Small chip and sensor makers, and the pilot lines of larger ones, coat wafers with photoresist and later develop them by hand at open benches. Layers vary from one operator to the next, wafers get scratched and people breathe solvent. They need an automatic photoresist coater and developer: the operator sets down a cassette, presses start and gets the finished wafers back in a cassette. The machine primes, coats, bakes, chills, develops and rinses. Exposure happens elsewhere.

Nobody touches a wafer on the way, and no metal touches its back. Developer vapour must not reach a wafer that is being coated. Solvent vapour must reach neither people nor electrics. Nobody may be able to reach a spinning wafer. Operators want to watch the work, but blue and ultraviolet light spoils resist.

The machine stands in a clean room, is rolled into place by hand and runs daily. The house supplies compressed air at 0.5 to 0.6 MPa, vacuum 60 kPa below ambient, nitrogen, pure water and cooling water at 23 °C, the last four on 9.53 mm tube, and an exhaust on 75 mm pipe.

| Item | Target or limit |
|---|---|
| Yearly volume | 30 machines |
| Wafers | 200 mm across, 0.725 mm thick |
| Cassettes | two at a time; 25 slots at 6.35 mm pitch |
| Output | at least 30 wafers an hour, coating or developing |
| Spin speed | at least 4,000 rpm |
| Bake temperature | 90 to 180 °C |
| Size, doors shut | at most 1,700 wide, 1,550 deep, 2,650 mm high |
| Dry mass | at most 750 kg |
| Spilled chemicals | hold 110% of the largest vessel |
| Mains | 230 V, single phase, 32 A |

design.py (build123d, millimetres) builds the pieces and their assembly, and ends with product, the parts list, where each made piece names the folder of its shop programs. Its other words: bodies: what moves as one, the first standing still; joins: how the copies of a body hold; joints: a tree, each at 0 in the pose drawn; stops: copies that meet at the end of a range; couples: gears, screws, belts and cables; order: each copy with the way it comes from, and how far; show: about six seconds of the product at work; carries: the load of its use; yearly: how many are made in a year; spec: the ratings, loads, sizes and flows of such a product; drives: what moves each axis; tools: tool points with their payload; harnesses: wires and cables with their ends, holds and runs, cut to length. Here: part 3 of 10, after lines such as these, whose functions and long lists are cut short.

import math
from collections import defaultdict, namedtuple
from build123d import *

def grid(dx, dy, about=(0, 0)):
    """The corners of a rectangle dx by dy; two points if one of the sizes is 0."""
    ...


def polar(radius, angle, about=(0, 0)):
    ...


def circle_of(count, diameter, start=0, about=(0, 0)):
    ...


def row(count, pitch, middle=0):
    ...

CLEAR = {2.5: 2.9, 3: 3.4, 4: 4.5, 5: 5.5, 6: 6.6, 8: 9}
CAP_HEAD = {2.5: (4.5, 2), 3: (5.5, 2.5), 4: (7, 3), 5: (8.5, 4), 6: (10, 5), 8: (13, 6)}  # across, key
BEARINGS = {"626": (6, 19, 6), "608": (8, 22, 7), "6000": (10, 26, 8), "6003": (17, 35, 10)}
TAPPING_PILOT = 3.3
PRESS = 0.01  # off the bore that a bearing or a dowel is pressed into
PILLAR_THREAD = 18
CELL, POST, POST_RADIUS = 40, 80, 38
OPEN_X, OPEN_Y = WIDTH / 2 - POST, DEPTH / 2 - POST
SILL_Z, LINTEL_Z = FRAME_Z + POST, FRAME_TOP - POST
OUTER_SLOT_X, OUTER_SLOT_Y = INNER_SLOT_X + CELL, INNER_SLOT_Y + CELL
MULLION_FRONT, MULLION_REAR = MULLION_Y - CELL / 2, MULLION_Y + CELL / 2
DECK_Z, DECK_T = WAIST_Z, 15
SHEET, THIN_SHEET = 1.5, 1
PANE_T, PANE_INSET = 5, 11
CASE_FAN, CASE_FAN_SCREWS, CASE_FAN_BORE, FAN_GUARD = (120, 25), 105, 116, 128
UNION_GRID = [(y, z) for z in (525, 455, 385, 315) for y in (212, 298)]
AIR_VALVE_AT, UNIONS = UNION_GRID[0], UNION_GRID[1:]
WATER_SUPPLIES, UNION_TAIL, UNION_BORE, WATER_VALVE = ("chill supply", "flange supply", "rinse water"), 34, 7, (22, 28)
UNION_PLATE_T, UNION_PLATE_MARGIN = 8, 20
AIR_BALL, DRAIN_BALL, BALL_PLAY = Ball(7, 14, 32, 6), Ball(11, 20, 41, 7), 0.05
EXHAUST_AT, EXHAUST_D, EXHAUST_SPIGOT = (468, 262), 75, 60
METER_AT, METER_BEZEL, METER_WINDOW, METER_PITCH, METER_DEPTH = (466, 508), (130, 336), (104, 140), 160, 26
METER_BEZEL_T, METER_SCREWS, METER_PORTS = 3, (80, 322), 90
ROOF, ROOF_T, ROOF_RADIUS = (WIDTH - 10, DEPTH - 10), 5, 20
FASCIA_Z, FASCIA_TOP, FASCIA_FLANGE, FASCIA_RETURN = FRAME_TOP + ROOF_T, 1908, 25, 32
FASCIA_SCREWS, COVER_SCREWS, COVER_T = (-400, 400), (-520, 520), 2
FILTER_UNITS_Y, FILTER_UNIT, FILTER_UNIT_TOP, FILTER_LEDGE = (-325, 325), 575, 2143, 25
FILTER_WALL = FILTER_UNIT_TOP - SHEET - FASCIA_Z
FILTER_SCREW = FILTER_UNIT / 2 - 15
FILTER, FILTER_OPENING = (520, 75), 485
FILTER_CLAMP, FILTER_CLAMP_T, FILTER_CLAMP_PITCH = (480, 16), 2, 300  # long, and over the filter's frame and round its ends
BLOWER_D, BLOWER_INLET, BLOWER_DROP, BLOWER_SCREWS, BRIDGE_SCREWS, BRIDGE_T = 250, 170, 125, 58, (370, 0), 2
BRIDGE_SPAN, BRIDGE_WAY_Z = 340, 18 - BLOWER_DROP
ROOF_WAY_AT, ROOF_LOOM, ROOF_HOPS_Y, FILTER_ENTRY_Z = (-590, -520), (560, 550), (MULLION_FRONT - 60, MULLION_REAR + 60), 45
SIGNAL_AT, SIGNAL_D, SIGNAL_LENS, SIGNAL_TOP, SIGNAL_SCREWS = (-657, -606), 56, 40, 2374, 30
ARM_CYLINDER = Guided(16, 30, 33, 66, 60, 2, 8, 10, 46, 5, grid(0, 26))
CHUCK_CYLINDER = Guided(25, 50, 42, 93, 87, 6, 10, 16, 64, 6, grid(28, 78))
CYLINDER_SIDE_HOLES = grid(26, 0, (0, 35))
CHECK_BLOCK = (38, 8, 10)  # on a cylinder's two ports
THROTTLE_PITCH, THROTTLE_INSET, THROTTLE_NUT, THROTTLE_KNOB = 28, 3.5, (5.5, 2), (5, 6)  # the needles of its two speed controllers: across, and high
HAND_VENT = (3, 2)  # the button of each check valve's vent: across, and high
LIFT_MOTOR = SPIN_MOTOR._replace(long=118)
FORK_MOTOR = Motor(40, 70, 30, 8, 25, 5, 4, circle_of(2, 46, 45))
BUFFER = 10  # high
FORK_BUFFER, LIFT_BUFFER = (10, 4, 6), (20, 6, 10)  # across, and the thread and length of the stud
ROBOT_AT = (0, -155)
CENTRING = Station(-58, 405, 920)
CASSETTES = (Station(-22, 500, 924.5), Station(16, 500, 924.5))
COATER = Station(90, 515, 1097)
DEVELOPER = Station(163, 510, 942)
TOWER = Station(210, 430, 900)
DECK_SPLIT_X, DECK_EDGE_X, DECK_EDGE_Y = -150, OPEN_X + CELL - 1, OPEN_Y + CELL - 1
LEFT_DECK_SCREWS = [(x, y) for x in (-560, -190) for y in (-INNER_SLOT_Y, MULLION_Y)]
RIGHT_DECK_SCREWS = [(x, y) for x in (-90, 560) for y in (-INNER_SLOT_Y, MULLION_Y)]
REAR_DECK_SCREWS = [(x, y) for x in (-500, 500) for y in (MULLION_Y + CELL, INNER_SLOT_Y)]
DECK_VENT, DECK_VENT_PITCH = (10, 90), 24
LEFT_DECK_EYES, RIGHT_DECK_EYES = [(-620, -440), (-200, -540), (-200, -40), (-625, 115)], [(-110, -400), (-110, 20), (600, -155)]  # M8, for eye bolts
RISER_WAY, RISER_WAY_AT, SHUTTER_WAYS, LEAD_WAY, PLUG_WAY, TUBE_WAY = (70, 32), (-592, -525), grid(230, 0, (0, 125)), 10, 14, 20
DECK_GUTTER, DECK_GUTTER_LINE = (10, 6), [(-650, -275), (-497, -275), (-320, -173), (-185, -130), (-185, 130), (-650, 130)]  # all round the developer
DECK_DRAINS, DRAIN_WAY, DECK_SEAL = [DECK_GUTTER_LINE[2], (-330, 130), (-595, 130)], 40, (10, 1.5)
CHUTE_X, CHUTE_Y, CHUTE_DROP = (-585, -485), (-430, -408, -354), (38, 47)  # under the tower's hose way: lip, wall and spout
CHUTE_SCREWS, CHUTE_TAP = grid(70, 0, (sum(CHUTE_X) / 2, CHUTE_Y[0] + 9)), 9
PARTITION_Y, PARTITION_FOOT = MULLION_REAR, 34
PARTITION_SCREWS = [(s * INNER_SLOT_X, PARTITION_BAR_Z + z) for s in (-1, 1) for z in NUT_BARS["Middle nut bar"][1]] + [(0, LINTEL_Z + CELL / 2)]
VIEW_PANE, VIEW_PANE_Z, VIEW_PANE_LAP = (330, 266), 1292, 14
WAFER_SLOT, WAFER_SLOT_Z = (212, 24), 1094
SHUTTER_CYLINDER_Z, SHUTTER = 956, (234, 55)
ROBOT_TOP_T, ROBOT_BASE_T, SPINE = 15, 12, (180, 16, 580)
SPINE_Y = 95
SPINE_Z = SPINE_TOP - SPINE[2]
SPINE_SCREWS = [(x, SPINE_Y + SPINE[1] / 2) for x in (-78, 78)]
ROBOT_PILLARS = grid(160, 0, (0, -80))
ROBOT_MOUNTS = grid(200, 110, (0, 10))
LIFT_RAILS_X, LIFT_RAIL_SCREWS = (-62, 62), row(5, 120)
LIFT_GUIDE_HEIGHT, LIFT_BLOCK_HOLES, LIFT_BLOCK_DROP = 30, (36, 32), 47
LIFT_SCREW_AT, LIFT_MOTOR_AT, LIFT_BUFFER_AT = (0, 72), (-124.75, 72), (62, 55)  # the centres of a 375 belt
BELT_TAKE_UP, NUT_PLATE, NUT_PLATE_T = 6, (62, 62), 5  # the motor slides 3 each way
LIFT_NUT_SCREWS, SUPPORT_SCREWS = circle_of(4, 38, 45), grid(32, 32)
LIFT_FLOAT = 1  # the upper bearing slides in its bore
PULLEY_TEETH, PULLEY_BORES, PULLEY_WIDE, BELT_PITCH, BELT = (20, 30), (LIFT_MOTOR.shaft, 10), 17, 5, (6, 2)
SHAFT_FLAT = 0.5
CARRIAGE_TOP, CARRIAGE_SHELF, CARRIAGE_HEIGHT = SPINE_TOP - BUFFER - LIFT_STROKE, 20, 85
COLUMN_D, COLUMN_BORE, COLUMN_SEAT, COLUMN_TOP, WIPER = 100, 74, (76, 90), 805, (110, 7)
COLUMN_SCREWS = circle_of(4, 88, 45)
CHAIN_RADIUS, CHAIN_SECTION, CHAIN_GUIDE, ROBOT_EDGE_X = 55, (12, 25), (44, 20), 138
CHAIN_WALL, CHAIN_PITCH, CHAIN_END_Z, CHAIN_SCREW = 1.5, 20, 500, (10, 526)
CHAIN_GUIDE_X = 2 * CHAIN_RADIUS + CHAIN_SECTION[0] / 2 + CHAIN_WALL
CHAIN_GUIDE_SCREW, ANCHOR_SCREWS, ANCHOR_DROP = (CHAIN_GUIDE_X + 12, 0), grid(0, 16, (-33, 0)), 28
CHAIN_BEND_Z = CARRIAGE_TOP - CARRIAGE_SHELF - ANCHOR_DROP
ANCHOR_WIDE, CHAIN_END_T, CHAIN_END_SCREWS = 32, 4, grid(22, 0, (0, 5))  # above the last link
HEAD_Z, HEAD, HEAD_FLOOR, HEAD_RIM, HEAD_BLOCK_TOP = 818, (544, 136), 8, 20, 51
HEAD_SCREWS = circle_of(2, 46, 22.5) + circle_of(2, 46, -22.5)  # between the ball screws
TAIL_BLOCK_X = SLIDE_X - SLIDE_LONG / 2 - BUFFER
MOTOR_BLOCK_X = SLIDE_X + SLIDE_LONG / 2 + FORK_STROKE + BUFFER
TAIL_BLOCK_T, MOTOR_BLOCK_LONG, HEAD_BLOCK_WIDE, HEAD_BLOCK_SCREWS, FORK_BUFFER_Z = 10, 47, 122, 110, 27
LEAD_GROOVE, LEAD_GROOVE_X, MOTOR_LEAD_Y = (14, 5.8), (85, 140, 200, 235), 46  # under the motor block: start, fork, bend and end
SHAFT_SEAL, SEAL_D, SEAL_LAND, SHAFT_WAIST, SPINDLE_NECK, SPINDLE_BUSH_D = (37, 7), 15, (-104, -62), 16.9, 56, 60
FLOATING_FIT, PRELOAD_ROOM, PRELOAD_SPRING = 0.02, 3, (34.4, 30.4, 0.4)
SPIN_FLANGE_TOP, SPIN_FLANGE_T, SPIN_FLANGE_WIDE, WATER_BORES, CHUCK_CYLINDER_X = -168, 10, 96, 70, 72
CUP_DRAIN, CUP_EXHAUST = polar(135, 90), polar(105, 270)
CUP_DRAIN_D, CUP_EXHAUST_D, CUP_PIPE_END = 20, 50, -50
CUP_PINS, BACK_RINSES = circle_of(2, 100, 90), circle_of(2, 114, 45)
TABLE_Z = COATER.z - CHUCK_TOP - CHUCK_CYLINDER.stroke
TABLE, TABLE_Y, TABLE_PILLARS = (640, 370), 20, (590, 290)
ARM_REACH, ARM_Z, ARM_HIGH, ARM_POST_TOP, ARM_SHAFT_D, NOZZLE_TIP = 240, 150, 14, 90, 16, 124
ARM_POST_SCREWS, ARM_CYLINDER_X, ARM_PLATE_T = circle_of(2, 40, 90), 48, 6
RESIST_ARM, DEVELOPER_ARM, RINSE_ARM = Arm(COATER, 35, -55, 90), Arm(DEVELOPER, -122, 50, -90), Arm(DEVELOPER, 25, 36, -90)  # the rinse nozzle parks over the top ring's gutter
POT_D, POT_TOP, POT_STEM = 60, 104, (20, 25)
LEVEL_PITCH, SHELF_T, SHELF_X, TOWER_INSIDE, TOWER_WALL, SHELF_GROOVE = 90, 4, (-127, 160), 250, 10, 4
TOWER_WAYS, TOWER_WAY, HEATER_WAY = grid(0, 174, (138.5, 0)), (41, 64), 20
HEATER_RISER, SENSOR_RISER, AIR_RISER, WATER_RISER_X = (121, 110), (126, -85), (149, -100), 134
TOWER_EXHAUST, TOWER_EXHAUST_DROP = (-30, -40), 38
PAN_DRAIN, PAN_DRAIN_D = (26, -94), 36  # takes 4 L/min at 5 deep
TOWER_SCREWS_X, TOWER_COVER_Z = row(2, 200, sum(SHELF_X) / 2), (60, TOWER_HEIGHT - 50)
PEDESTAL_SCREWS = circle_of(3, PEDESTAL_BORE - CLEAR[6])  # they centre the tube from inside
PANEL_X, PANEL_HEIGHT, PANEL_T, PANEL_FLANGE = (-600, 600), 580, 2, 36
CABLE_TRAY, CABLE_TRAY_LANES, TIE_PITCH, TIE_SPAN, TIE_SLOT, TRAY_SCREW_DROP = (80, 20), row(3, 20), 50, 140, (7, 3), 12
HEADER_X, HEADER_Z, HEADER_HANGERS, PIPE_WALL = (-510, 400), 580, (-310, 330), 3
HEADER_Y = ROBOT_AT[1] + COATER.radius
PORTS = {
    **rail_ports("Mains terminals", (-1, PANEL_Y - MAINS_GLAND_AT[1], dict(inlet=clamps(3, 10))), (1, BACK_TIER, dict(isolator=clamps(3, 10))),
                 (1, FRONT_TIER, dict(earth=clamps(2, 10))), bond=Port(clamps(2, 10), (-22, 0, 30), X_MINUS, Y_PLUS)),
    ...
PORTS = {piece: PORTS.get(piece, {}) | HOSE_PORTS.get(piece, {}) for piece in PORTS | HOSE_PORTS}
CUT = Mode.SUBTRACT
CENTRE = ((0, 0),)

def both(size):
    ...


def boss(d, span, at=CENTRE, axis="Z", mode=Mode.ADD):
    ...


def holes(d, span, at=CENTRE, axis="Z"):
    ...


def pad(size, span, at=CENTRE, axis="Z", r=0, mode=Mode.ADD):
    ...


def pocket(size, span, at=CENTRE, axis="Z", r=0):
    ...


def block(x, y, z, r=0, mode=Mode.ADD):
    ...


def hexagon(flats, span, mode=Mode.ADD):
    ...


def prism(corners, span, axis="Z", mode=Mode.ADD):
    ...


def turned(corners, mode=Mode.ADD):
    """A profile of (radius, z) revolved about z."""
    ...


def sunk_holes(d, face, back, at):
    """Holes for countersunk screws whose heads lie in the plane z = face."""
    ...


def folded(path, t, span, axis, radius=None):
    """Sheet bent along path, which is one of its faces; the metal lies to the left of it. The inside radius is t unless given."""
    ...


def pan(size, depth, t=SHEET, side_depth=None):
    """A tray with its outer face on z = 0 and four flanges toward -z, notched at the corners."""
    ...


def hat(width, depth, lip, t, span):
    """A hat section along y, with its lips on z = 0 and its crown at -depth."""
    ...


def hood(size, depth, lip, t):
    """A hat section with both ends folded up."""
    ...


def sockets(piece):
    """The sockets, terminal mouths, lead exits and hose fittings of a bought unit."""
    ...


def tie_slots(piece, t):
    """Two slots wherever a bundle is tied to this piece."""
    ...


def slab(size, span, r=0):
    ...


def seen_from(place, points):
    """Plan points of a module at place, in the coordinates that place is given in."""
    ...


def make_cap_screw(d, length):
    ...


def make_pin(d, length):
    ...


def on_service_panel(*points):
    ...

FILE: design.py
def make_cabinet_fan_frame():
    side, deep = CASE_FAN
    with BuildPart() as part:
        pad((side, side), (-deep, 0), r=6)
        holes(CASE_FAN_BORE, (-deep, 0))
        boss(42, (-deep, 3 - deep))
        pad((side - 2, 5), (-deep, 3 - deep))
        pad((5, side - 2), (-deep, 3 - deep))
        boss(8, (-deep, -6))
        holes(4, (-8, 0), grid(CASE_FAN_SCREWS, CASE_FAN_SCREWS))
        sockets("Cabinet fan frame")
    return part.part


def make_cabinet_fan_rotor():
    with BuildPart() as part:
        boss(42, (3.05 - CASE_FAN[1], -2))
        with Locations(*[Rot(0, 0, 360 * k / 7) * Pos(36, 0, -12) * Rot(30, 0, 0) for k in range(7)]):
            Box(38, 26, 1.2)
        holes(8.1, (-CASE_FAN[1], -5.95))
    return part.part


def make_fan_guard():
    with BuildPart() as part:
        with BuildSketch():
            RectangleRounded(FAN_GUARD, FAN_GUARD, 5)
            for radius in (58, 49, 40, 31):
                Circle(radius, mode=CUT)
                Circle(radius - 6.5)
            for angle in (45, 135):
                Rectangle(FAN_GUARD, 4, rotation=angle)
        extrude(amount=5)
        sunk_holes(4, 5, 0, grid(CASE_FAN_SCREWS, CASE_FAN_SCREWS))
    return part.part


# ---------------------------------------------------------------- service panel
def bulkhead_end():
    """An M20 neck through the panel, with a hexagon outside and a hose's nut inside."""
    boss(20, (-16, 0))
    boss(14, (-22, -16))
    hexagon(15, (-UNION_TAIL, -22))
    hexagon(27, (0, 8))


def valve_ball(ball, mode=Mode.ADD):
    with Locations((0, 0, ball.z)):
        Sphere(ball.d / 2 + (BALL_PLAY if mode == CUT else 0), mode=mode)


def make_bulkhead_union(check=False):
    with BuildPart() as part:
        bulkhead_end()
        boss(19, (8, 18))
        hexagon(24, (18, 34))
        holes(UNION_BORE, (-UNION_TAIL, 34))
        holes(9.53, (18, 34))
        if check:  # the poppet and its guide, drawn open
            holes(14, (-12, 6))
            boss(9, (-8, -3))
            pad((15, 1.5), (-5, 2))
    return part.part


def make_union_plate():
    """Backs the panel where spanners and hands work. The unions screw into it; the air valve is set upright by a nut of its own."""
    across_panel, up_panel = zip(*on_service_panel(*UNION_GRID))
    through = (-UNION_PLATE_T, 0)
    with BuildPart() as part:
        block(*[(min(at) - UNION_PLATE_MARGIN, max(at) + UNION_PLATE_MARGIN) for at in (across_panel, up_panel)], through, r=8)
        holes(20, through, on_service_panel(*UNIONS))
        holes(20.5, through, on_service_panel(AIR_VALVE_AT))
    return part.part


def make_water_valve():
    """Its tube stub is gripped in the union's inner nut; a spring shuts it when the coil is off."""
    side, long = WATER_VALVE
    with BuildPart() as part:
        boss(UNION_BORE + 0.08, (-2, 12))
        pad((side, side), (-long, -2), r=3)
        block((-34, -side / 2), both(20), (-25, -5), r=2)
        holes(5, (-long, 12))
        sockets("Water valve")
    return part.part


def make_air_valve():
    stem = [(0, AIR_BALL.z)]
    with BuildPart() as part:
        bulkhead_end()
        boss(24, (8, 40))
        boss(10, (BALL_PLAY - 13, 0), stem, "X")
        hexagon(22, (40, 50))
        valve_ball(AIR_BALL, CUT)
        holes(AIR_BALL.bore, (-UNION_TAIL, 50))
        holes(AIR_BALL.stem + 2 * BALL_PLAY, (-13, 0), stem, "X")
    return part.part


def make_air_valve_lever():
    """With its stem and ball; it stands across the flow, so the valve is shut."""
    stem = [(0, AIR_BALL.z)]
    with BuildPart() as part:
        valve_ball(AIR_BALL)
        boss(AIR_BALL.stem, (-13, 0), stem, "X")
        pad((52, 12), (-18, -13), [(-20, AIR_BALL.z)], "X", r=5)
        holes(AIR_BALL.bore, both(AIR_BALL.d), stem, "Y")
    return part.part


def make_drain_valve():
    with BuildPart() as part:
        bulkhead_end()
        boss(21, (8, 24))
        pad((28, 28), (24, 58), r=9)
        hexagon(25, (58, 76))
        valve_ball(DRAIN_BALL, CUT)
        holes(DRAIN_BALL.bore, (-UNION_TAIL, 76))
        holes(DRAIN_BALL.stem + 2 * BALL_PLAY, (0, 14), [(0, DRAIN_BALL.z)], "Y")
    return part.part


def make_drain_valve_lever():
    """With its stem and ball; it lies along the flow, so the valve is open."""
    stem = [(0, DRAIN_BALL.z)]
    with BuildPart() as part:
        valve_ball(DRAIN_BALL)
        boss(DRAIN_BALL.stem, (0, 15), stem, "Y")
        boss(10, (14 + BALL_PLAY, 18), stem, "Y")
        pad((18, 38), (15, 21), [(0, DRAIN_BALL.z + 12)], "Y", r=8)
        holes(DRAIN_BALL.bore, (0, 2 * DRAIN_BALL.z))
    return part.part


def make_pressure_gauge():
    with BuildPart() as part:
        pad((31, 31), (0, 11), r=2)
        pocket((24, 13), (10.5, 11), [(0, 4)])
        boss(20, (-16, 0))
        holes(4, (-16, -4))
        sockets("Pressure gauge")
    return part.part


def make_exhaust_port():
    r = EXHAUST_D / 2
    with BuildPart() as part:
        turned([(r - 3, -EXHAUST_SPIGOT), (r - 1, -EXHAUST_SPIGOT), (r, 2 - EXHAUST_SPIGOT), (r, 0), (r + 3, 0), (r + 3, 2), (r - 3, 2)])
    return part.part


def make_exhaust_cap():
    """Keeps the port clean until the house duct is connected."""
    r = EXHAUST_D / 2 - 3
    with BuildPart() as part:
        turned([(0, -1), (r - 1, -1), (r - 1, -10), (r, -10), (r, 0), (0, 0)])
    return part.part


def make_meter_bezel():
    with BuildPart() as part:
        pad(METER_BEZEL, (0, METER_BEZEL_T), r=2)
        pocket(METER_WINDOW, (0, METER_BEZEL_T), grid(0, METER_PITCH), r=2)
        holes(3, (0, METER_BEZEL_T), grid(*METER_SCREWS))
    return part.part


def make_meter_recess():
    """Its length lies along x."""
    with BuildPart() as part:
        hood((METER_PITCH + METER_WINDOW[1] + 4, METER_WINDOW[0] + 8), METER_DEPTH, 16, SHEET)
        holes(CLEAR[3], (-SHEET, 0), grid(*METER_SCREWS[::-1]))
        holes(12.5, (-METER_DEPTH, SHEET - METER_DEPTH), [(x, 0) for middle in row(2, METER_PITCH) for x in row(2, METER_PORTS, middle)])
    return part.part


def make_flow_meter():
    with BuildPart() as part:
        pad((32, 128), (0, 24), r=2)
        boss(16, (-40, 58), [(0, 24)], "Y")
        boss(15, (24, 38), [(0, -52)])
        boss(12, (-16, 0), grid(0, METER_PORTS))
        holes(6, (-16, 18), grid(0, METER_PORTS))
        holes(8, both(METER_PORTS + 10), [(0, 18)], "Y")
    return part.part


def make_air_sensor():
    """Temperature and humidity transmitter of the coater room, on the rear right post."""
    with BuildPart() as part:
        block((-102, -12), both(82), (0, 26), r=3)
        block((-20, 10), both(82), (0, 6), r=3)
        holes(CLEAR[5], (0, 6))
        sockets("Air sensor")
    return part.part


# ---------------------------------------------------------------- roof
def fascia_screws():
    return [(x, s * OUTER_SLOT_Y) for x in FASCIA_SCREWS for s in (-1, 1)] + [(s * OUTER_SLOT_X, y) for y in FASCIA_SCREWS for s in (-1, 1)]


def make_roof_plate():
    with BuildPart() as part:
        pad(ROOF, (0, ROOF_T), r=ROOF_RADIUS)
        pocket((FILTER_OPENING, FILTER_OPENING), (0, ROOF_T), [(0, y) for y in FILTER_UNITS_Y], r=5)
        holes(CLEAR[5], (0, ROOF_T), fascia_screws())
        holes(5, (0, ROOF_T), [p for y in FILTER_UNITS_Y for p in grid(FILTER_CLAMP_PITCH, 2 * FILTER_SCREW, (0, y))])
        holes(40, (0, ROOF_T), [ROOF_WAY_AT])
        pocket((18, 70), (0, ROOF_T), [(ROOF_LOOM[0], y) for y in ROOF_HOPS_Y], r=8)  # the door switches' cables pass over the partition
        tie_slots("Roof plate", ROOF_T)
    return part.part


def fascia_channel(length):
    """The face lies on y = 0, the flanges point toward +y."""
    high, inset = FASCIA_TOP - FASCIA_Z, ROOF[1] / 2 - OUTER_SLOT_Y
    folded([(FASCIA_FLANGE, high), (0, high), (0, 0), (FASCIA_FLANGE, 0)], SHEET, both(length), "X")
    holes(CLEAR[5], (0, SHEET), [(x, inset) for x in FASCIA_SCREWS])
    holes(12, (high - SHEET, high), [(x, inset) for x in FASCIA_SCREWS])


def make_front_fascia():
    half, high, length = ROOF[0] / 2, FASCIA_TOP - FASCIA_Z, ROOF[0] - 2 * ROOF_RADIUS - 10
    with BuildPart() as part:
        folded([(-half, FASCIA_RETURN), (-half, 0), (half, 0), (half, FASCIA_RETURN)], SHEET, (0, high), "Z", ROOF_RADIUS - SHEET)
        pocket((length + 2 * SHEET, 5 * SHEET), (0, SHEET), [(0, 0), (0, high)], "Y")
        fascia_channel(length)
        holes(TAPPING_PILOT, (high - SHEET, high), [(x, ROOF[1] / 2 - OUTER_SLOT_Y) for x in COVER_SCREWS])
    return part.part


def make_side_fascia():
    with BuildPart() as part:
        fascia_channel(ROOF[1] - 2 * FASCIA_RETURN - 0.4)
    return part.part


def cover_screws():
    return [(x, s * OUTER_SLOT_Y) for x in COVER_SCREWS for s in (-1, 1)]


def make_roof_cover():
    with BuildPart() as part:
        pad(ROOF, (0, COVER_T), r=ROOF_RADIUS)
        pocket((FILTER_UNIT + 2, FILTER_UNIT + 2), (0, COVER_T), [(0, y) for y in FILTER_UNITS_Y])
        holes(CLEAR[4], (0, COVER_T), cover_screws())
        holes(TAPPING_PILOT, (0, COVER_T), circle_of(2, SIGNAL_SCREWS, 135, SIGNAL_AT))
        holes(12, (0, COVER_T), [SIGNAL_AT])
    return part.part


def make_filter_unit_wall():
    """Two sides of the housing, with a ledge above and below, about the housing's middle. Two halves are welded at opposite corners."""
    half, inner, bend = FILTER_UNIT / 2, FILTER_UNIT / 2 - FILTER_LEDGE, 2.5 * SHEET
    ledges, screws = (3 * SHEET - half, inner - SHEET), [(0, -FILTER_SCREW), (FILTER_SCREW, 0)]
    with BuildPart() as part:
        folded([(SHEET - half, -half), (half, -half), (half, half)], SHEET, (bend, FILTER_WALL - bend), "Z")
        block((inner, half - bend), (-half, SHEET - half), (0, FILTER_WALL))
        block((half - SHEET, half), (inner, half), (0, FILTER_WALL))
        folded([(-inner, FILTER_WALL), (-half, FILTER_WALL), (-half, 0), (-inner, 0)], SHEET, ledges, "X")
        folded([(inner, 0), (half, 0), (half, FILTER_WALL), (inner, FILTER_WALL)], SHEET, ledges, "Y")
        holes(CLEAR[5], (0, SHEET), grid(FILTER_CLAMP_PITCH, 0, screws[0]))
        holes(TAPPING_PILOT, (FILTER_WALL - SHEET, FILTER_WALL), screws)
    return part.part


def make_filter_entry_wall():
    with BuildPart() as part:
        add(make_filter_unit_wall())
        holes(LEAD_WAY, (0, FILTER_UNIT / 2), [(0, FILTER_ENTRY_Z)], "X")
    return part.part


def make_filter_unit_lid():
    with BuildPart() as part:
        pad((FILTER_UNIT, FILTER_UNIT), (0, SHEET))
        with BuildSketch():  # the inlet grille
            for radius in range(BLOWER_INLET // 2, 20, -11):
                Circle(radius)
                Circle(radius - 8, mode=CUT)
            for angle in (45, 135):
                Rectangle(BLOWER_INLET + 2, 6, rotation=angle, mode=CUT)
        extrude(amount=SHEET, mode=CUT)
        holes(CLEAR[4], (0, SHEET), circle_of(4, 2 * FILTER_SCREW) + grid(*BRIDGE_SCREWS))
    return part.part


def make_blower_bridge():
    with BuildPart() as part:
        hat(BRIDGE_SPAN, BLOWER_DROP + BRIDGE_T, 28, BRIDGE_T, both(100))
        holes(TAPPING_PILOT, (-BRIDGE_T, 0), grid(*BRIDGE_SCREWS))
        holes(CLEAR[4], (-BLOWER_DROP - BRIDGE_T, -BLOWER_DROP), circle_of(3, BLOWER_SCREWS))
        holes(LEAD_WAY, (-BRIDGE_SPAN / 2, 0), [(0, BRIDGE_WAY_Z)], "X")
        tie_slots("Blower bridge", BRIDGE_T)
    return part.part


def make_blower_motor():
    with BuildPart() as part:
        turned([(0, 0), (45, 0), (45, 22), (15, 22), (15, 60), (0, 60)])
        holes(4, (0, 10), circle_of(3, BLOWER_SCREWS))
        sockets("Blower motor")
    return part.part


def make_blower_wheel():
    r, eye = BLOWER_D / 2, BLOWER_INLET / 2
    with BuildPart() as part:
        turned([(15.05, 22.05), (46, 22.05), (46, 40), (r, 40), (r, 42), (46, 42), (46, 70), (0, 70), (0, 60.05), (15.05, 60.05)])
        with BuildSketch(Plane.XY.offset(42)):
            with PolarLocations(r - 22, 7):
                Rectangle(56, 2, rotation=55)
        extrude(amount=62)
        turned([(eye, 104), (r, 104), (r, 106), (eye + 2, 106), (eye + 2, BLOWER_DROP - 3), (eye, BLOWER_DROP - 3)])
    return part.part


def make_air_filter():
    side, deep = FILTER
    with BuildPart() as part:
        pad((side, side), (0, deep))
        pocket((side - 36, side - 36), (0, 3))
        pocket((side - 36, side - 36), (deep - 3, deep))
    return part.part


def make_filter_clamp():
    """Locates the filter, and bears on its frame: screwed home, it squeezes the gasket from 6 to 4."""
    (long, lap), (side, deep), t = FILTER_CLAMP, FILTER, FILTER_CLAMP_T
    left, right = both(side + 0.4)
    with BuildPart() as part:
        folded([(side / 2 - lap, deep), (side / 2 + t, deep), (side / 2 + t, SHEET), (FILTER_SCREW + 10, SHEET)], t, both(long), "X")
        folded([(left, side / 2 - lap), (left, side / 2 + t), (right, side / 2 + t), (right, side / 2 - lap)], t, (lap, deep - lap), "Z")
        holes(CLEAR[5], (SHEET, SHEET + t), grid(FILTER_CLAMP_PITCH, 0, (0, FILTER_SCREW)))
    return part.part


def make_signal_pole():
    top = SIGNAL_TOP - 3 * SIGNAL_LENS - FASCIA_TOP - COVER_T
    with BuildPart() as part:
        turned([(0, 0), (33, 0), (33, 12, 4), (20, 19), (18, 42), (12, 50), (10.8, 76), (8.5, 80), (8.5, top - 66), (12, top - 64), (13, top - 44),
                (SIGNAL_D / 2, top - 43, 4), (SIGNAL_D / 2, top), (5, top), (5, 4), (0, 4)])
        holes(8.6, (4, 80), circle_of(2, SIGNAL_SCREWS, 135))
        holes(CLEAR[4], (0, 4), circle_of(2, SIGNAL_SCREWS, 135))
        sockets("Signal pole")
    return part.part


def make_signal_lens():
    r = SIGNAL_D / 2
    with BuildPart() as part:
        turned([(0, 0), (r, 0), (r, SIGNAL_LENS - 2), (r - 2, SIGNAL_LENS), (0, SIGNAL_LENS)])
    return part.part

# ---------------------------------------------------------------- bought drives
def throttle_needle():
    """Slotted for a screwdriver, with its lock nut."""
    d, high = THROTTLE_KNOB
    with BuildPart() as part:
        hexagon(THROTTLE_NUT[0], (0, THROTTLE_NUT[1]))
        boss(3, (0, high))
        boss(d, (high / 2, high))
        pocket((d, 0.8), (high - 1, high))
    return part.part


def make_cylinder_body(piece, c):
    """Each port has a speed controller, whose locked needle meters the air out and so sets the speed of that stroke,
    and a pilot-operated check valve, which shuts the air in when the supply is dumped or a hose parts. A throttled hand vent beside the hoses lets it out."""
    air, needle, vent = PORTS[piece]["air"], throttle_needle(), make_pin(*HAND_VENT)
    with BuildPart() as part:
        pad((c.thick, c.wide), (0, c.long), r=2)
        holes(c.rod + 0.1, (3, c.long), grid(0, c.rod_pitch))
        holes(c.bore, (10, 16 + c.stroke))
        holes(c.bore / 2 + 0.1, (10, c.long))
        holes(c.screw, (0, 10), c.holes)
        if c is ARM_CYLINDER:
            holes(5, (c.thick / 2 - 10, c.thick / 2), CYLINDER_SIDE_HOLES, "X")
        block(both(9), (c.wide / 2, c.wide / 2 + 3), (6, c.long - 6))  # the two reed switches
        with BuildSketch(Plane(air.at, air.row, air.out)) as checks:
            RectangleRounded(*CHECK_BLOCK[:2], 1)
        extrude(checks.sketch, -CHECK_BLOCK[2] - 2)
        flank = Location(Plane(air.at, air.row, air.out)) * Pos(0, CHECK_BLOCK[1] / 2, -THROTTLE_INSET) * Rot(-90, 0, 0)
        with Locations(*[flank * Pos(x, 0) for x in row(2, THROTTLE_PITCH)]):
            add(needle)
        with Locations(*[Location(Plane(air.at, air.row, air.out)) * Pos(x, 0) for x in row(2, THROTTLE_PITCH)]):
            add(vent)
        sockets(piece)
    return part.part


def make_cylinder_rods(c):
    """Piston, guide rods and plate, drawn in."""
    face = c.long + c.gap
    with BuildPart() as part:
        pad((c.thick - 4, c.wide - 2), (face, face + c.plate), r=2)
        boss(c.rod, (4, face), grid(0, c.rod_pitch))
        boss(c.bore / 2, (10, face))
        boss(c.bore - 0.1, (10, 16))
        holes(c.screw, (face, face + c.plate), c.holes)
    return part.part


def make_motor_case(piece, m):
    with BuildPart() as part:
        pad((m.frame, m.frame), (-m.long, 0), r=3)
        boss(m.pilot - 0.04, (0, 2))
        holes(m.shaft + 0.1, (-20, 2))
        holes(m.shaft + 6.1, (-26.1, -20))
        if m.flange:
            holes(CLEAR[m.screw], (-m.flange, 0), m.holes)
            pocket((m.frame * 0.45, m.frame * 0.45), (-m.long, -m.flange), grid(m.frame, m.frame), r=4)
        else:
            holes(m.screw, (-6, 0), m.holes)
        if m is FORK_MOTOR:
            block(both(14), (m.frame / 2, m.frame / 2 + 10), (-m.long, 8 - m.long))
        sockets(piece)
    return part.part


def make_motor_shaft(m, flat=0):
    with BuildPart() as part:
        boss(m.shaft, (-21, m.shaft_long))
        boss(m.shaft + 6, (-26.05, -20.05))
        if flat:
            block((m.shaft / 2 - flat, m.shaft), both(m.shaft), (10, m.shaft_long), mode=CUT)
    return part.part


def coupling_screws(c):
    return grid(0, 2 * c.long / 3, (c.offset, c.long / 2))


def make_coupling(c):
    """Sold with a clamp screw in each hub."""
    middle, screw = c.long / 2, make_cap_screw(c.screw, c.screw_long)
    with BuildPart() as part:
        boss(c.d, (0, c.long))
        holes(max(c.bores) + 1, (middle - 2, middle + 2))
        for bore, hub in zip(c.bores, ((0, middle - 2), (middle + 2, c.long))):
            holes(bore, hub)
            block((0, c.d), both(1.5), hub, mode=CUT)
        pocket((c.d, 1), both(c.d), grid(0, 3, (c.d / 2, middle)), "Y")
        holes(CLEAR[c.screw], (0, c.d), coupling_screws(c), "Y")
        holes(CAP_HEAD[c.screw][0] + 0.4, (c.seat, c.d), coupling_screws(c), "Y")
        with Locations(*[Pos(x, c.seat, z) * Rot(-90, 0, 0) for x, z in coupling_screws(c)]):
            add(screw)
    return part.part


def make_guide_rail(wide, high, length, d, screws):
    """Lies along x on z = 0."""
    with BuildPart() as part:
        pad((length, wide), (0, high))
        pocket((wide / 5, high / 4), both(length), grid(wide, 0, (0, 0.65 * high)), "X")
        holes(CLEAR[d], (0, high), [(x, 0) for x in screws])
        holes(CAP_HEAD[d][0] + 0.8, (high / 2, high), [(x, 0) for x in screws])
    return part.part


def make_guide_block(wide, high, size, top, d, pattern):
    cap = round(size[0] / 6)
    with BuildPart() as part:
        pad((size[0] - 2 * cap, size[1]), (high / 3, top))
        pad((size[0], size[1] - 1), (high / 3, top - 0.5))  # end caps with wipers
        boss(d + 1, (0, size[0] / 2 + d / 2), [(0, (high + top) / 2)], "X")  # grease nipple
        boss(d, (0, size[0] / 2 + 1.5 * d), [(0, (high + top) / 2)], "X")
        pocket((size[0], wide + 0.1), (0, high + 0.05))
        pad((wide / 5 - 0.1, high / 4 - 0.1), both(size[0]), grid(wide, 0, (0, 0.65 * high)), "X")
        holes(d, (top - 1.5 * d, top), grid(*pattern))
    return part.part


def make_buffer(d, stud, stud_long):
    with BuildPart() as part:
        boss(d, (0, BUFFER))
        boss(stud, (-stud_long, 0))
    return part.part


# ---------------------------------------------------------------- decks and partition
def station_place(station, z=0):
    """On the wafer's axis, with x pointing away from the robot."""
    return Pos(*polar(station.radius, station.angle, ROBOT_AT), z) * Rot(0, 0, station.angle)


def arm_pivot(arm):
    return polar(ARM_REACH, arm.bearing, polar(arm.station.radius, arm.station.angle, ROBOT_AT))


def arm_heading(arm):
    return arm.bearing + 180 - arm.swing


def arm_place(arm, z=0):
    return Pos(*arm_pivot(arm), z)


def arm_tube_way(arm):
    return polar(40, arm.tubes, arm_pivot(arm))


def pot_point(arm):
    return polar(ARM_REACH, arm_heading(arm), arm_pivot(arm))


def deck_screw_holes(d, at):
    holes(CLEAR[d], (-DECK_T, 0), at)
    holes(CAP_HEAD[d][0] + 1.5, (-7, 0), at)


def spin_unit_holes(place):
    through = (-DECK_T, 0)
    holes(SPINDLE_BUSH_D, through, seen_from(place, CENTRE))
    holes(DRAIN_WAY, through, seen_from(place, [CUP_DRAIN]))  # the bowl lifts out with its union on
    holes(CUP_EXHAUST_D + 6, through, seen_from(place, [CUP_EXHAUST]))
    holes(12, through, seen_from(place, BACK_RINSES))
    holes(6 - PRESS, through, seen_from(place, CUP_PINS))
    deck_screw_holes(6, seen_from(place * Pos(CHUCK_CYLINDER_X, 0), CHUCK_CYLINDER.holes))


def arm_drive_holes(arm):
    place = arm_place(arm)
    holes(22, (-DECK_T, 0), seen_from(place, CENTRE))
    holes(4, (-DECK_T, 0), seen_from(place, ARM_POST_SCREWS))
    deck_screw_holes(5, seen_from(place * Pos(ARM_CYLINDER_X, 0), ARM_CYLINDER.holes))
    holes(PLUG_WAY, (-DECK_T, 0), [arm_tube_way(arm)])


def front_deck(side, split):
    """Decks are drawn in the machine's plan, with their top on z = 0, and notched round post and stud."""
    edge, notch = side * DECK_EDGE_X, side * (OPEN_X - 2)
    prism([(split, -DECK_EDGE_Y), (notch, -DECK_EDGE_Y), (notch, 2 - OPEN_Y, 6), (edge, 2 - OPEN_Y), (edge, MULLION_FRONT - 2),
           (notch, MULLION_FRONT - 2, 6), (notch, MULLION_REAR - 1), (split, MULLION_REAR - 1)], (-DECK_T, 0))


def tower_feet():
    return [(x, s * (TOWER_INSIDE + TOWER_WALL) / 2) for x in TOWER_SCREWS_X for s in (-1, 1)]


def gutter_runs():
    return zip(DECK_GUTTER_LINE, DECK_GUTTER_LINE[1:] + DECK_GUTTER_LINE[:1])


def make_left_deck():
    """The gutter leads a spill to the drip pan, and keeps it from the decks' joint and from the ways over the electrical plate."""
    through = (-DECK_T, 0)
    with BuildPart() as part:
        front_deck(-1, DECK_SPLIT_X - 0.5)
        holes(CLEAR[6], through, LEFT_DECK_SCREWS)
        spin_unit_holes(station_place(DEVELOPER))
        arm_drive_holes(DEVELOPER_ARM)
        arm_drive_holes(RINSE_ARM)
        holes(POT_STEM[0] + 0.5, through, [pot_point(DEVELOPER_ARM)])
        holes(CLEAR[5], through, seen_from(station_place(TOWER), tower_feet()))
        with BuildSketch(Plane(station_place(TOWER))):
            with Locations(TOWER_WAYS[0]):
                RectangleRounded(*TOWER_WAY, 12)
        extrude(amount=-DECK_T, mode=CUT)
        holes(HEATER_WAY, through, seen_from(station_place(TOWER), [HEATER_RISER]))
        holes(DRAIN_WAY, through, seen_from(station_place(TOWER), [PAN_DRAIN]))
        with BuildSketch() as gutter:
            for a, b in gutter_runs():
                SlotCenterPoint((Vector(a) + Vector(b)) / 2, b, DECK_GUTTER[0])
        extrude(gutter.sketch, -DECK_GUTTER[1], mode=CUT)
        holes(PLUG_WAY, through, DECK_DRAINS)
        holes(CUP_EXHAUST_D - 0.2, through, seen_from(station_place(TOWER), [TOWER_EXHAUST]))
        pocket(RISER_WAY, through, [RISER_WAY_AT], r=12)
        holes(8, through, LEFT_DECK_EYES)
        holes(4, (-DECK_T, CHUTE_TAP - DECK_T), CHUTE_SCREWS)
    return part.part


def make_right_deck():
    through = (-DECK_T, 0)
    with BuildPart() as part:
        front_deck(1, DECK_SPLIT_X + 0.5)
        holes(CLEAR[6], through, RIGHT_DECK_SCREWS)
        deck_screw_holes(6, seen_from(Pos(*ROBOT_AT), ROBOT_MOUNTS))
        holes(COLUMN_D + 4, through, [ROBOT_AT])
        holes(WIPER[0], (-WIPER[1] - 3, 0), [ROBOT_AT])
        holes(6, through, [p for station in (*CASSETTES, CENTRING) for p in seen_from(station_place(station), PEDESTAL_SCREWS)])
        pocket(DECK_VENT, through, [(x, y) for middle, y in ((0, 70), (230, 70), (240, -155)) for x in row(7, DECK_VENT_PITCH, middle)], r=4.5)
        holes(PLUG_WAY, through, [p for station in CASSETTES for p in seen_from(station_place(station), CENTRE)])
        holes(TUBE_WAY, through, SHUTTER_WAYS)
        holes(8, through, RIGHT_DECK_EYES)
    return part.part


def make_deck_seal():
    wide, thick = DECK_SEAL
    with BuildPart() as part:
        block(both(thick), (-DECK_EDGE_Y, MULLION_REAR - 1), (-wide, 0))
    return part.part


def make_splash_chute():
    """Hangs from the deck, and throws what comes down the tower's hose way behind the electrical plate."""
    (lip, wall, spout), (knee, drop) = CHUTE_Y, CHUTE_DROP
    with BuildPart() as part:
        folded([(spout, -drop), (wall, -knee), (wall, 0), (lip, 0)], THIN_SHEET, CHUTE_X, "X")
        holes(CLEAR[4], (-THIN_SHEET, 0), CHUTE_SCREWS)
    return part.part


def table_middle():
    return 0, ROBOT_AT[1] + COATER.radius + TABLE_Y


def make_rear_deck():
    through = (-DECK_T, 0)
    with BuildPart() as part:
        block(both(2 * OPEN_X - 4), (MULLION_REAR, DECK_EDGE_Y), through)
        holes(CLEAR[6], through, REAR_DECK_SCREWS + grid(*TABLE_PILLARS, table_middle()))
        holes(8, through, [(x, HEADER_Y) for x in HEADER_HANGERS])
        pocket((TABLE_PILLARS[0] - 40, TABLE_PILLARS[1]), through, [(0, table_middle()[1] + 20)], r=15)
        pocket(DECK_VENT, through, [(s * x, y) for s in (-1, 1) for x in row(7, DECK_VENT_PITCH, 470) for y in (320, 470)], r=4.5)
    return part.part


def make_coater_table():
    with BuildPart() as part:
        pad(TABLE, (-DECK_T, 0), [table_middle()], r=10)
        deck_screw_holes(6, grid(*TABLE_PILLARS, table_middle()))
        spin_unit_holes(station_place(COATER))
        arm_drive_holes(RESIST_ARM)
        holes(POT_STEM[0] + 0.5, (-DECK_T, 0), [pot_point(RESIST_ARM)])
    return part.part


def tapped_pillar(d, length):
    with BuildPart() as part:
        boss(d, (0, length))
        holes(6, (0, PILLAR_THREAD))
        holes(6, (length - PILLAR_THREAD, length))
    return part.part


def make_table_pillar():
    return tapped_pillar(30, TABLE_Z - DECK_T - DECK_Z)


def make_partition():
    """Its front lies on y = 0, and its foot on z = 0."""
    through = (0, SHEET)
    with BuildPart() as part:
        folded([(0, LINTEL_Z + CELL - DECK_Z), (0, 0), (PARTITION_FOOT, 0)], SHEET, both(2 * OPEN_X - 30), "X")
        block(both(2 * DECK_EDGE_X - 8), through, (4, LINTEL_Z - DECK_Z - 1))
        pocket(VIEW_PANE, through, [(0, VIEW_PANE_Z - DECK_Z)], "Y", 3)
        pocket(WAFER_SLOT, through, [(0, WAFER_SLOT_Z - DECK_Z)], "Y", 3)
        holes(CLEAR[5], through, [(x, z - DECK_Z) for x, z in PARTITION_SCREWS], "Y")
        holes(CLEAR[5], through, [(x, SHUTTER_CYLINDER_Z + z - DECK_Z) for x, z in CYLINDER_SIDE_HOLES], "Y")
        holes(CLEAR[6], through, [(x, y - PARTITION_Y) for x, y in REAR_DECK_SCREWS[::2]])
    return part.part


def make_viewing_pane():
    return slab((VIEW_PANE[0] + 2 * VIEW_PANE_LAP, VIEW_PANE[1] + 2 * VIEW_PANE_LAP), (0, PANE_T), 4)


def make_shutter():
    """Sits on its cylinder's plate; the blade runs 1.5 in front of the partition."""
    back = ARM_CYLINDER.thick / 2 - 1.5
    with BuildPart() as part:
        folded([(-back, 0), (back, 0), (back, SHUTTER[1])], SHEET, both(SHUTTER[0]), "Y")
        holes(CLEAR[5], (0, SHEET), ARM_CYLINDER.holes)
    return part.part


# ---------------------------------------------------------------- robot lift
def make_robot_base():
    through = (-ROBOT_BASE_T, 0)
    with BuildPart() as part:
        prism([(-100, -98, 8), (ROBOT_EDGE_X, -98, 8), (ROBOT_EDGE_X, 115, 8), (-165, 115, 8), (-165, 30, 8), (-100, 0, 20)], through)
        holes(CLEAR[6], through, SPINE_SCREWS + ROBOT_PILLARS)
        holes(34, through, [LIFT_SCREW_AT])
        holes(4, through, seen_from(Pos(*LIFT_SCREW_AT), SUPPORT_SCREWS) + [CHAIN_GUIDE_SCREW])
        holes(LIFT_BUFFER[1], through, [LIFT_BUFFER_AT])
        with BuildSketch(Plane((*LIFT_MOTOR_AT, 0))) as slots:
            SlotCenterToCenter(BELT_TAKE_UP, LIFT_MOTOR.pilot + 0.2)
            with Locations(*LIFT_MOTOR.holes):
                SlotCenterToCenter(BELT_TAKE_UP, CLEAR[5])
        extrude(slots.sketch, -ROBOT_BASE_T, mode=CUT)
        pocket((NUT_PLATE[0] + BELT_TAKE_UP + 1, NUT_PLATE[1] + 1), (-ROBOT_BASE_T, NUT_PLATE_T - ROBOT_BASE_T), [LIFT_MOTOR_AT], r=6)
        pocket((2 * CHAIN_RADIUS - 6, CHAIN_GUIDE[0] - 4), through, [(CHAIN_RADIUS, 0)], r=8)  # the chain's bend dips into it
    return part.part


def make_motor_nut_plate():
    """Slides under the base with the lift motor, whose four screws clamp it."""
    with BuildPart() as part:
        pad(NUT_PLATE, (0, NUT_PLATE_T), r=6)
        holes(LIFT_MOTOR.shaft + 10, (0, NUT_PLATE_T))
        holes(5, (0, NUT_PLATE_T), LIFT_MOTOR.holes)
    return part.part


def make_robot_top():
    """The lift screw is located at its foot; its upper bearing floats in this plate."""
    through, (_, outside, width) = (-ROBOT_TOP_T, 0), BEARINGS["6000"]
    with BuildPart() as part:
        block((-115, ROBOT_EDGE_X), (-98, 115), through, r=8)
        holes(COLUMN_D + 4, through)
        deck_screw_holes(6, SPINE_SCREWS + ROBOT_PILLARS)
        holes(6, through, ROBOT_MOUNTS)
        holes(4, through, [CHAIN_GUIDE_SCREW])
        holes(LIFT_BUFFER[1], through, [LIFT_BUFFER_AT])
        holes(20, through, [LIFT_SCREW_AT])
        holes(outside + FLOATING_FIT, (-ROBOT_TOP_T, width + LIFT_FLOAT - ROBOT_TOP_T), [LIFT_SCREW_AT])
    return part.part


def make_robot_spine():
    wide, thick, high = SPINE
    with BuildPart() as part:
        block(both(wide), (SPINE_Y, SPINE_Y + thick), (0, high))
        holes(5, (SPINE_Y, SPINE_Y + thick), [(x, high / 2 + z) for x in LIFT_RAILS_X for z in LIFT_RAIL_SCREWS], "Y")
        holes(6, (0, 18), SPINE_SCREWS)
        holes(6, (high - 18, high), SPINE_SCREWS)
    return part.part


def make_robot_pillar():
    return tapped_pillar(20, SPINE[2])


def make_lift_carriage():
    """A shelf for the column, with its top on z = 0, and two legs for the guide blocks."""
    back, shelf = SPINE_Y - LIFT_GUIDE_HEIGHT, (-CARRIAGE_SHELF, 0)
    with BuildPart() as part:
        prism([(-50, -54, 10), (50, -54, 10), (86, 30), (86, back), (28, back, 6), (28, SPINE_Y - 3, 4), (-28, SPINE_Y - 3, 4), (-28, back, 6), (-86, back), (-86, 30)], shelf)
        pad((48, 20), (-CARRIAGE_HEIGHT, 0), [(x, back - 10) for x in LIFT_RAILS_X])
        holes(CLEAR[5], (back - 20, back), [p for x in LIFT_RAILS_X for p in grid(*LIFT_BLOCK_HOLES[::-1], (x, -LIFT_BLOCK_DROP))], "Y")
        holes(50, shelf)
        holes(CLEAR[5], shelf, COLUMN_SCREWS)
        holes(20, shelf, [LIFT_SCREW_AT])
        holes(5, shelf, seen_from(Pos(*LIFT_SCREW_AT), LIFT_NUT_SCREWS))
        holes(4, shelf, ANCHOR_SCREWS)
    return part.part


def make_chain_anchor():
    """Hangs under the carriage, and ends the energy chain on the column's axis."""
    face = -CHAIN_SECTION[0] / 2
    with BuildPart() as part:
        folded([(face, -ANCHOR_DROP), (face, 0), (ANCHOR_SCREWS[0][0] - 8, 0)], PANEL_T, both(ANCHOR_WIDE), "Y")
        holes(4, (face - PANEL_T, face), [(y, z - ANCHOR_DROP) for y, z in CHAIN_END_SCREWS], "X")
        holes(CLEAR[4], (-PANEL_T, 0), ANCHOR_SCREWS)
        tie_slots("Chain anchor", PANEL_T)
    return part.part


def screwed_channel(wide, long, deep):
    """A pan along y that is screwed between two plates by its end flanges."""
    pan((wide, long), deep, PANEL_T)
    holes(CLEAR[4], both(long), [(0, -TRAY_SCREW_DROP)], "Y")


def make_chain_guide():
    """Stands between base and top; the chain's fixed leg lies on its face."""
    with BuildPart() as part:
        screwed_channel(CHAIN_GUIDE[0], SPINE[2], CHAIN_GUIDE[1])
        holes(4, (-PANEL_T, 0), [(-CHAIN_SCREW[0], CHAIN_SCREW[1] - SPINE_Z - SPINE[2] / 2)])
        tie_slots("Chain guide", PANEL_T)
    return part.part


def chain_band(high, wide, mode=Mode.ADD):
    with BuildSketch(Plane.XZ) as side:
        with Locations((CHAIN_RADIUS, CHAIN_END_Z)):
            for s, how in ((1, Mode.ADD), (-1, CUT)):
                SlotCenterToCenter(2 * (CHAIN_END_Z - CHAIN_BEND_Z), 2 * CHAIN_RADIUS + s * high, 90, mode=how)
        split(bisect_by=Plane.XZ.offset(-CHAIN_END_Z))
        with Locations((0, CHAIN_BEND_Z)):
            Rectangle(CHAIN_RADIUS, CHAIN_END_Z, align=(Align.CENTER, Align.MIN), mode=CUT)
    extrude(side.sketch, wide / 2, both=True, mode=mode)


def make_energy_chain():
    """With the carriage at the bottom. Each link has a cross bar on both sides; the fixed end has a tongue for its screw and tie."""
    (high, wide), bend_links = CHAIN_SECTION, round(math.pi * CHAIN_RADIUS / CHAIN_PITCH)
    links = [Pos(2 * CHAIN_RADIUS, 0, z) for z in range(CHAIN_END_Z - CHAIN_PITCH, CHAIN_BEND_Z, -CHAIN_PITCH)]
    links += [Pos(CHAIN_RADIUS, 0, CHAIN_BEND_Z) * Rot(0, 180 * k / bend_links, 0) * Pos(CHAIN_RADIUS, 0) for k in range(bend_links)]
    with BuildPart() as part:
        chain_band(high + 2 * CHAIN_WALL, wide + 4 * CHAIN_WALL)
        chain_band(high, wide, CUT)
        with Locations(*links):
            Box(2 * high, wide, CHAIN_PITCH / 2, mode=CUT)
        block((CHAIN_GUIDE_X - CHAIN_WALL, CHAIN_GUIDE_X), both(CHAIN_GUIDE[0] - 8), (CHAIN_END_Z, CHAIN_SCREW[1] + 8))
        holes(CLEAR[4], (CHAIN_GUIDE_X - CHAIN_WALL, CHAIN_GUIDE_X), [CHAIN_SCREW], "X")
        tie_slots("Energy chain", CHAIN_WALL)
    return part.part


def make_chain_end():
    """The chain's moving end bracket: its cheeks carry the last link, and its back is screwed to the anchor."""
    (high, wide), back = CHAIN_SECTION, -CHAIN_SECTION[0] / 2 - PANEL_T
    with BuildPart() as part:
        prism([(back - CHAIN_END_T, 10), (back - CHAIN_END_T, -14, 7), (high / 2 + CHAIN_WALL, -14, 7), (high / 2 + CHAIN_WALL, 10, 5)], both(ANCHOR_WIDE + 5), "Y")
        pocket((4 * high, wide + 4 * CHAIN_WALL + 0.1), (-14, 0))
        block((back, high), both(ANCHOR_WIDE + 0.6), (0, 10), mode=CUT)
        pocket((4 * high, 15), (8, 10))
        holes(CLEAR[4], (back - CHAIN_END_T, back), CHAIN_END_SCREWS, "X")
    return part.part


def make_robot_column():
    high = COLUMN_TOP - CARRIAGE_TOP
    with BuildPart() as part:
        boss(COLUMN_D, (0, high))
        holes(COLUMN_BORE, (0, high))
        holes(COLUMN_SEAT[0], (high - COLUMN_SEAT[1], high))  # centres the turn actuator
        holes(5, (0, 14), COLUMN_SCREWS)
        holes(5, (high - 14, high), COLUMN_SCREWS)
    return part.part


def make_column_wiper():
    r, outside, high = COLUMN_D / 2, WIPER[0] / 2 + 0.1, WIPER[1]
    with BuildPart() as part:
        turned([(r + 1, 0), (outside, 0), (outside, high - 2), (r + 2, high - 2), (r + 0.6, high), (r, high), (r + 1, high - 3)])
    return part.part


def make_lift_ball_screw():
    with BuildPart() as part:
        turned([(0, -30), (5, -30), (5, -13), (6, -13), (6, 12), (8, 12), (8, SPINE[2] - 2), (7, SPINE[2]), (5, SPINE[2]), (5, SPINE[2] + 10), (0, SPINE[2] + 10)])
        block((5 - SHAFT_FLAT, 6), both(10), (-30, -16), mode=CUT)
    return part.part


def make_lift_ball_nut():
    with BuildPart() as part:
        turned([(8.05, 0), (24, 0), (24, -10), (14, -10), (14, -42), (8.05, -42)])
        pocket((50, 10), (-10, 0), grid(0, 50))
        boss(5, (-27, -20), [(0, -5)], "Y")  # grease nipple
        holes(CLEAR[5], (-10, 0), LIFT_NUT_SCREWS)
    return part.part


def make_screw_support_housing():
    with BuildPart() as part:
        pad((42, 42), (0, 10), r=4)
        boss(33.96, (-11, 0))
        holes(19.1, (-11, 10))
        holes(24.1, (-8.05, 8.05))
        holes(CLEAR[4], (0, 10), SUPPORT_SCREWS)
    return part.part


def make_screw_support_race():
    """The inner rings of the paired bearings, with their collar and lock nut."""
    with BuildPart() as part:
        turned([(6, -13), (9.5, -13), (9.5, -8), (12, -8), (12, 8), (9.5, 8), (9.5, 12), (6, 12)])
    return part.part


def pulley_radius(teeth):
    return teeth * BELT_PITCH / (2 * math.pi)


def make_pulley(teeth, bore):
    """Only the small one has flanges, so that the slack belts slide onto the large one."""
    r, flange = pulley_radius(teeth), 1.5 * (teeth == min(PULLEY_TEETH))
    with BuildPart() as part:
        boss(2 * r, (0, PULLEY_WIDE))
        holes(3, (0, PULLEY_WIDE), circle_of(teeth, 2 * r - 1))
        for z in (0, PULLEY_WIDE - flange) if flange else ():
            boss(2 * r + 6, (z, z + flange))
        holes(bore, (0, PULLEY_WIDE))
        holes(4, (0, r), [(0, PULLEY_WIDE / 2)], "X")
    return part.part


def make_lift_belt():
    centres = (LIFT_MOTOR_AT, LIFT_SCREW_AT)
    radii = [pulley_radius(teeth) for teeth in PULLEY_TEETH]
    wrap = 90 + math.degrees(math.asin((radii[1] - radii[0]) / math.dist(*centres)))
    with BuildPart() as part:
        with BuildSketch():
            for extra, mode in ((BELT[1], Mode.ADD), (0, CUT)):
                small, large = [[polar(r + extra, angle, at) for angle in (wrap, far, -wrap)] for r, at, far in zip(radii, centres, (180, 0))]
                with BuildLine():
                    ThreePointArc(*small)
                    Line(small[2], large[2])
                    ThreePointArc(*large[::-1])
                    Line(large[0], small[0])
                make_face(mode=mode)
        extrude(amount=BELT[0])
    return part.part


def make_turn_actuator_case():
    with BuildPart() as part:
        turned([(13.05, -84), (COLUMN_SEAT[0] / 2 - 0.05, -84), (COLUMN_SEAT[0] / 2 - 0.05, 0), (COLUMN_D / 2, 0), (COLUMN_D / 2, 8), (30.05, 8), (30.05, 0), (34.05, 0), (34.05, -8), (13.05, -8)])
        sunk_holes(5, 8, 0, COLUMN_SCREWS)
        sockets("Turn actuator case")
    return part.part


def make_turn_actuator_output():
    top = HEAD_Z - COLUMN_TOP
    with BuildPart() as part:
        turned([(10, -84), (13, -84), (13, -7.95), (34, -7.95), (34, -0.05), (30, -0.05), (30, top), (10, top)])
        holes(4, (top - 10, top), HEAD_SCREWS)
    return part.part


# ---------------------------------------------------------------- robot head
def head_block_screws():
    return grid(0, HEAD_BLOCK_SCREWS, (TAIL_BLOCK_X - TAIL_BLOCK_T / 2, 0)) + grid(0, HEAD_BLOCK_SCREWS, (MOTOR_BLOCK_X + MOTOR_BLOCK_LONG / 2, 0))


def lead_groove(side):
    """From 85 off the middle of the head to a fork motor (1, -1) or to the mapping sensor (0)."""
    start, fork, bend, end = LEAD_GROOVE_X
    return [(start, 5 * side), (fork, 5 * side), (bend, side * MOTOR_LEAD_Y), (end, side * MOTOR_LEAD_Y)] if side else [(start, 0), (HEAD[0] / 2 - 9.5, 0)]
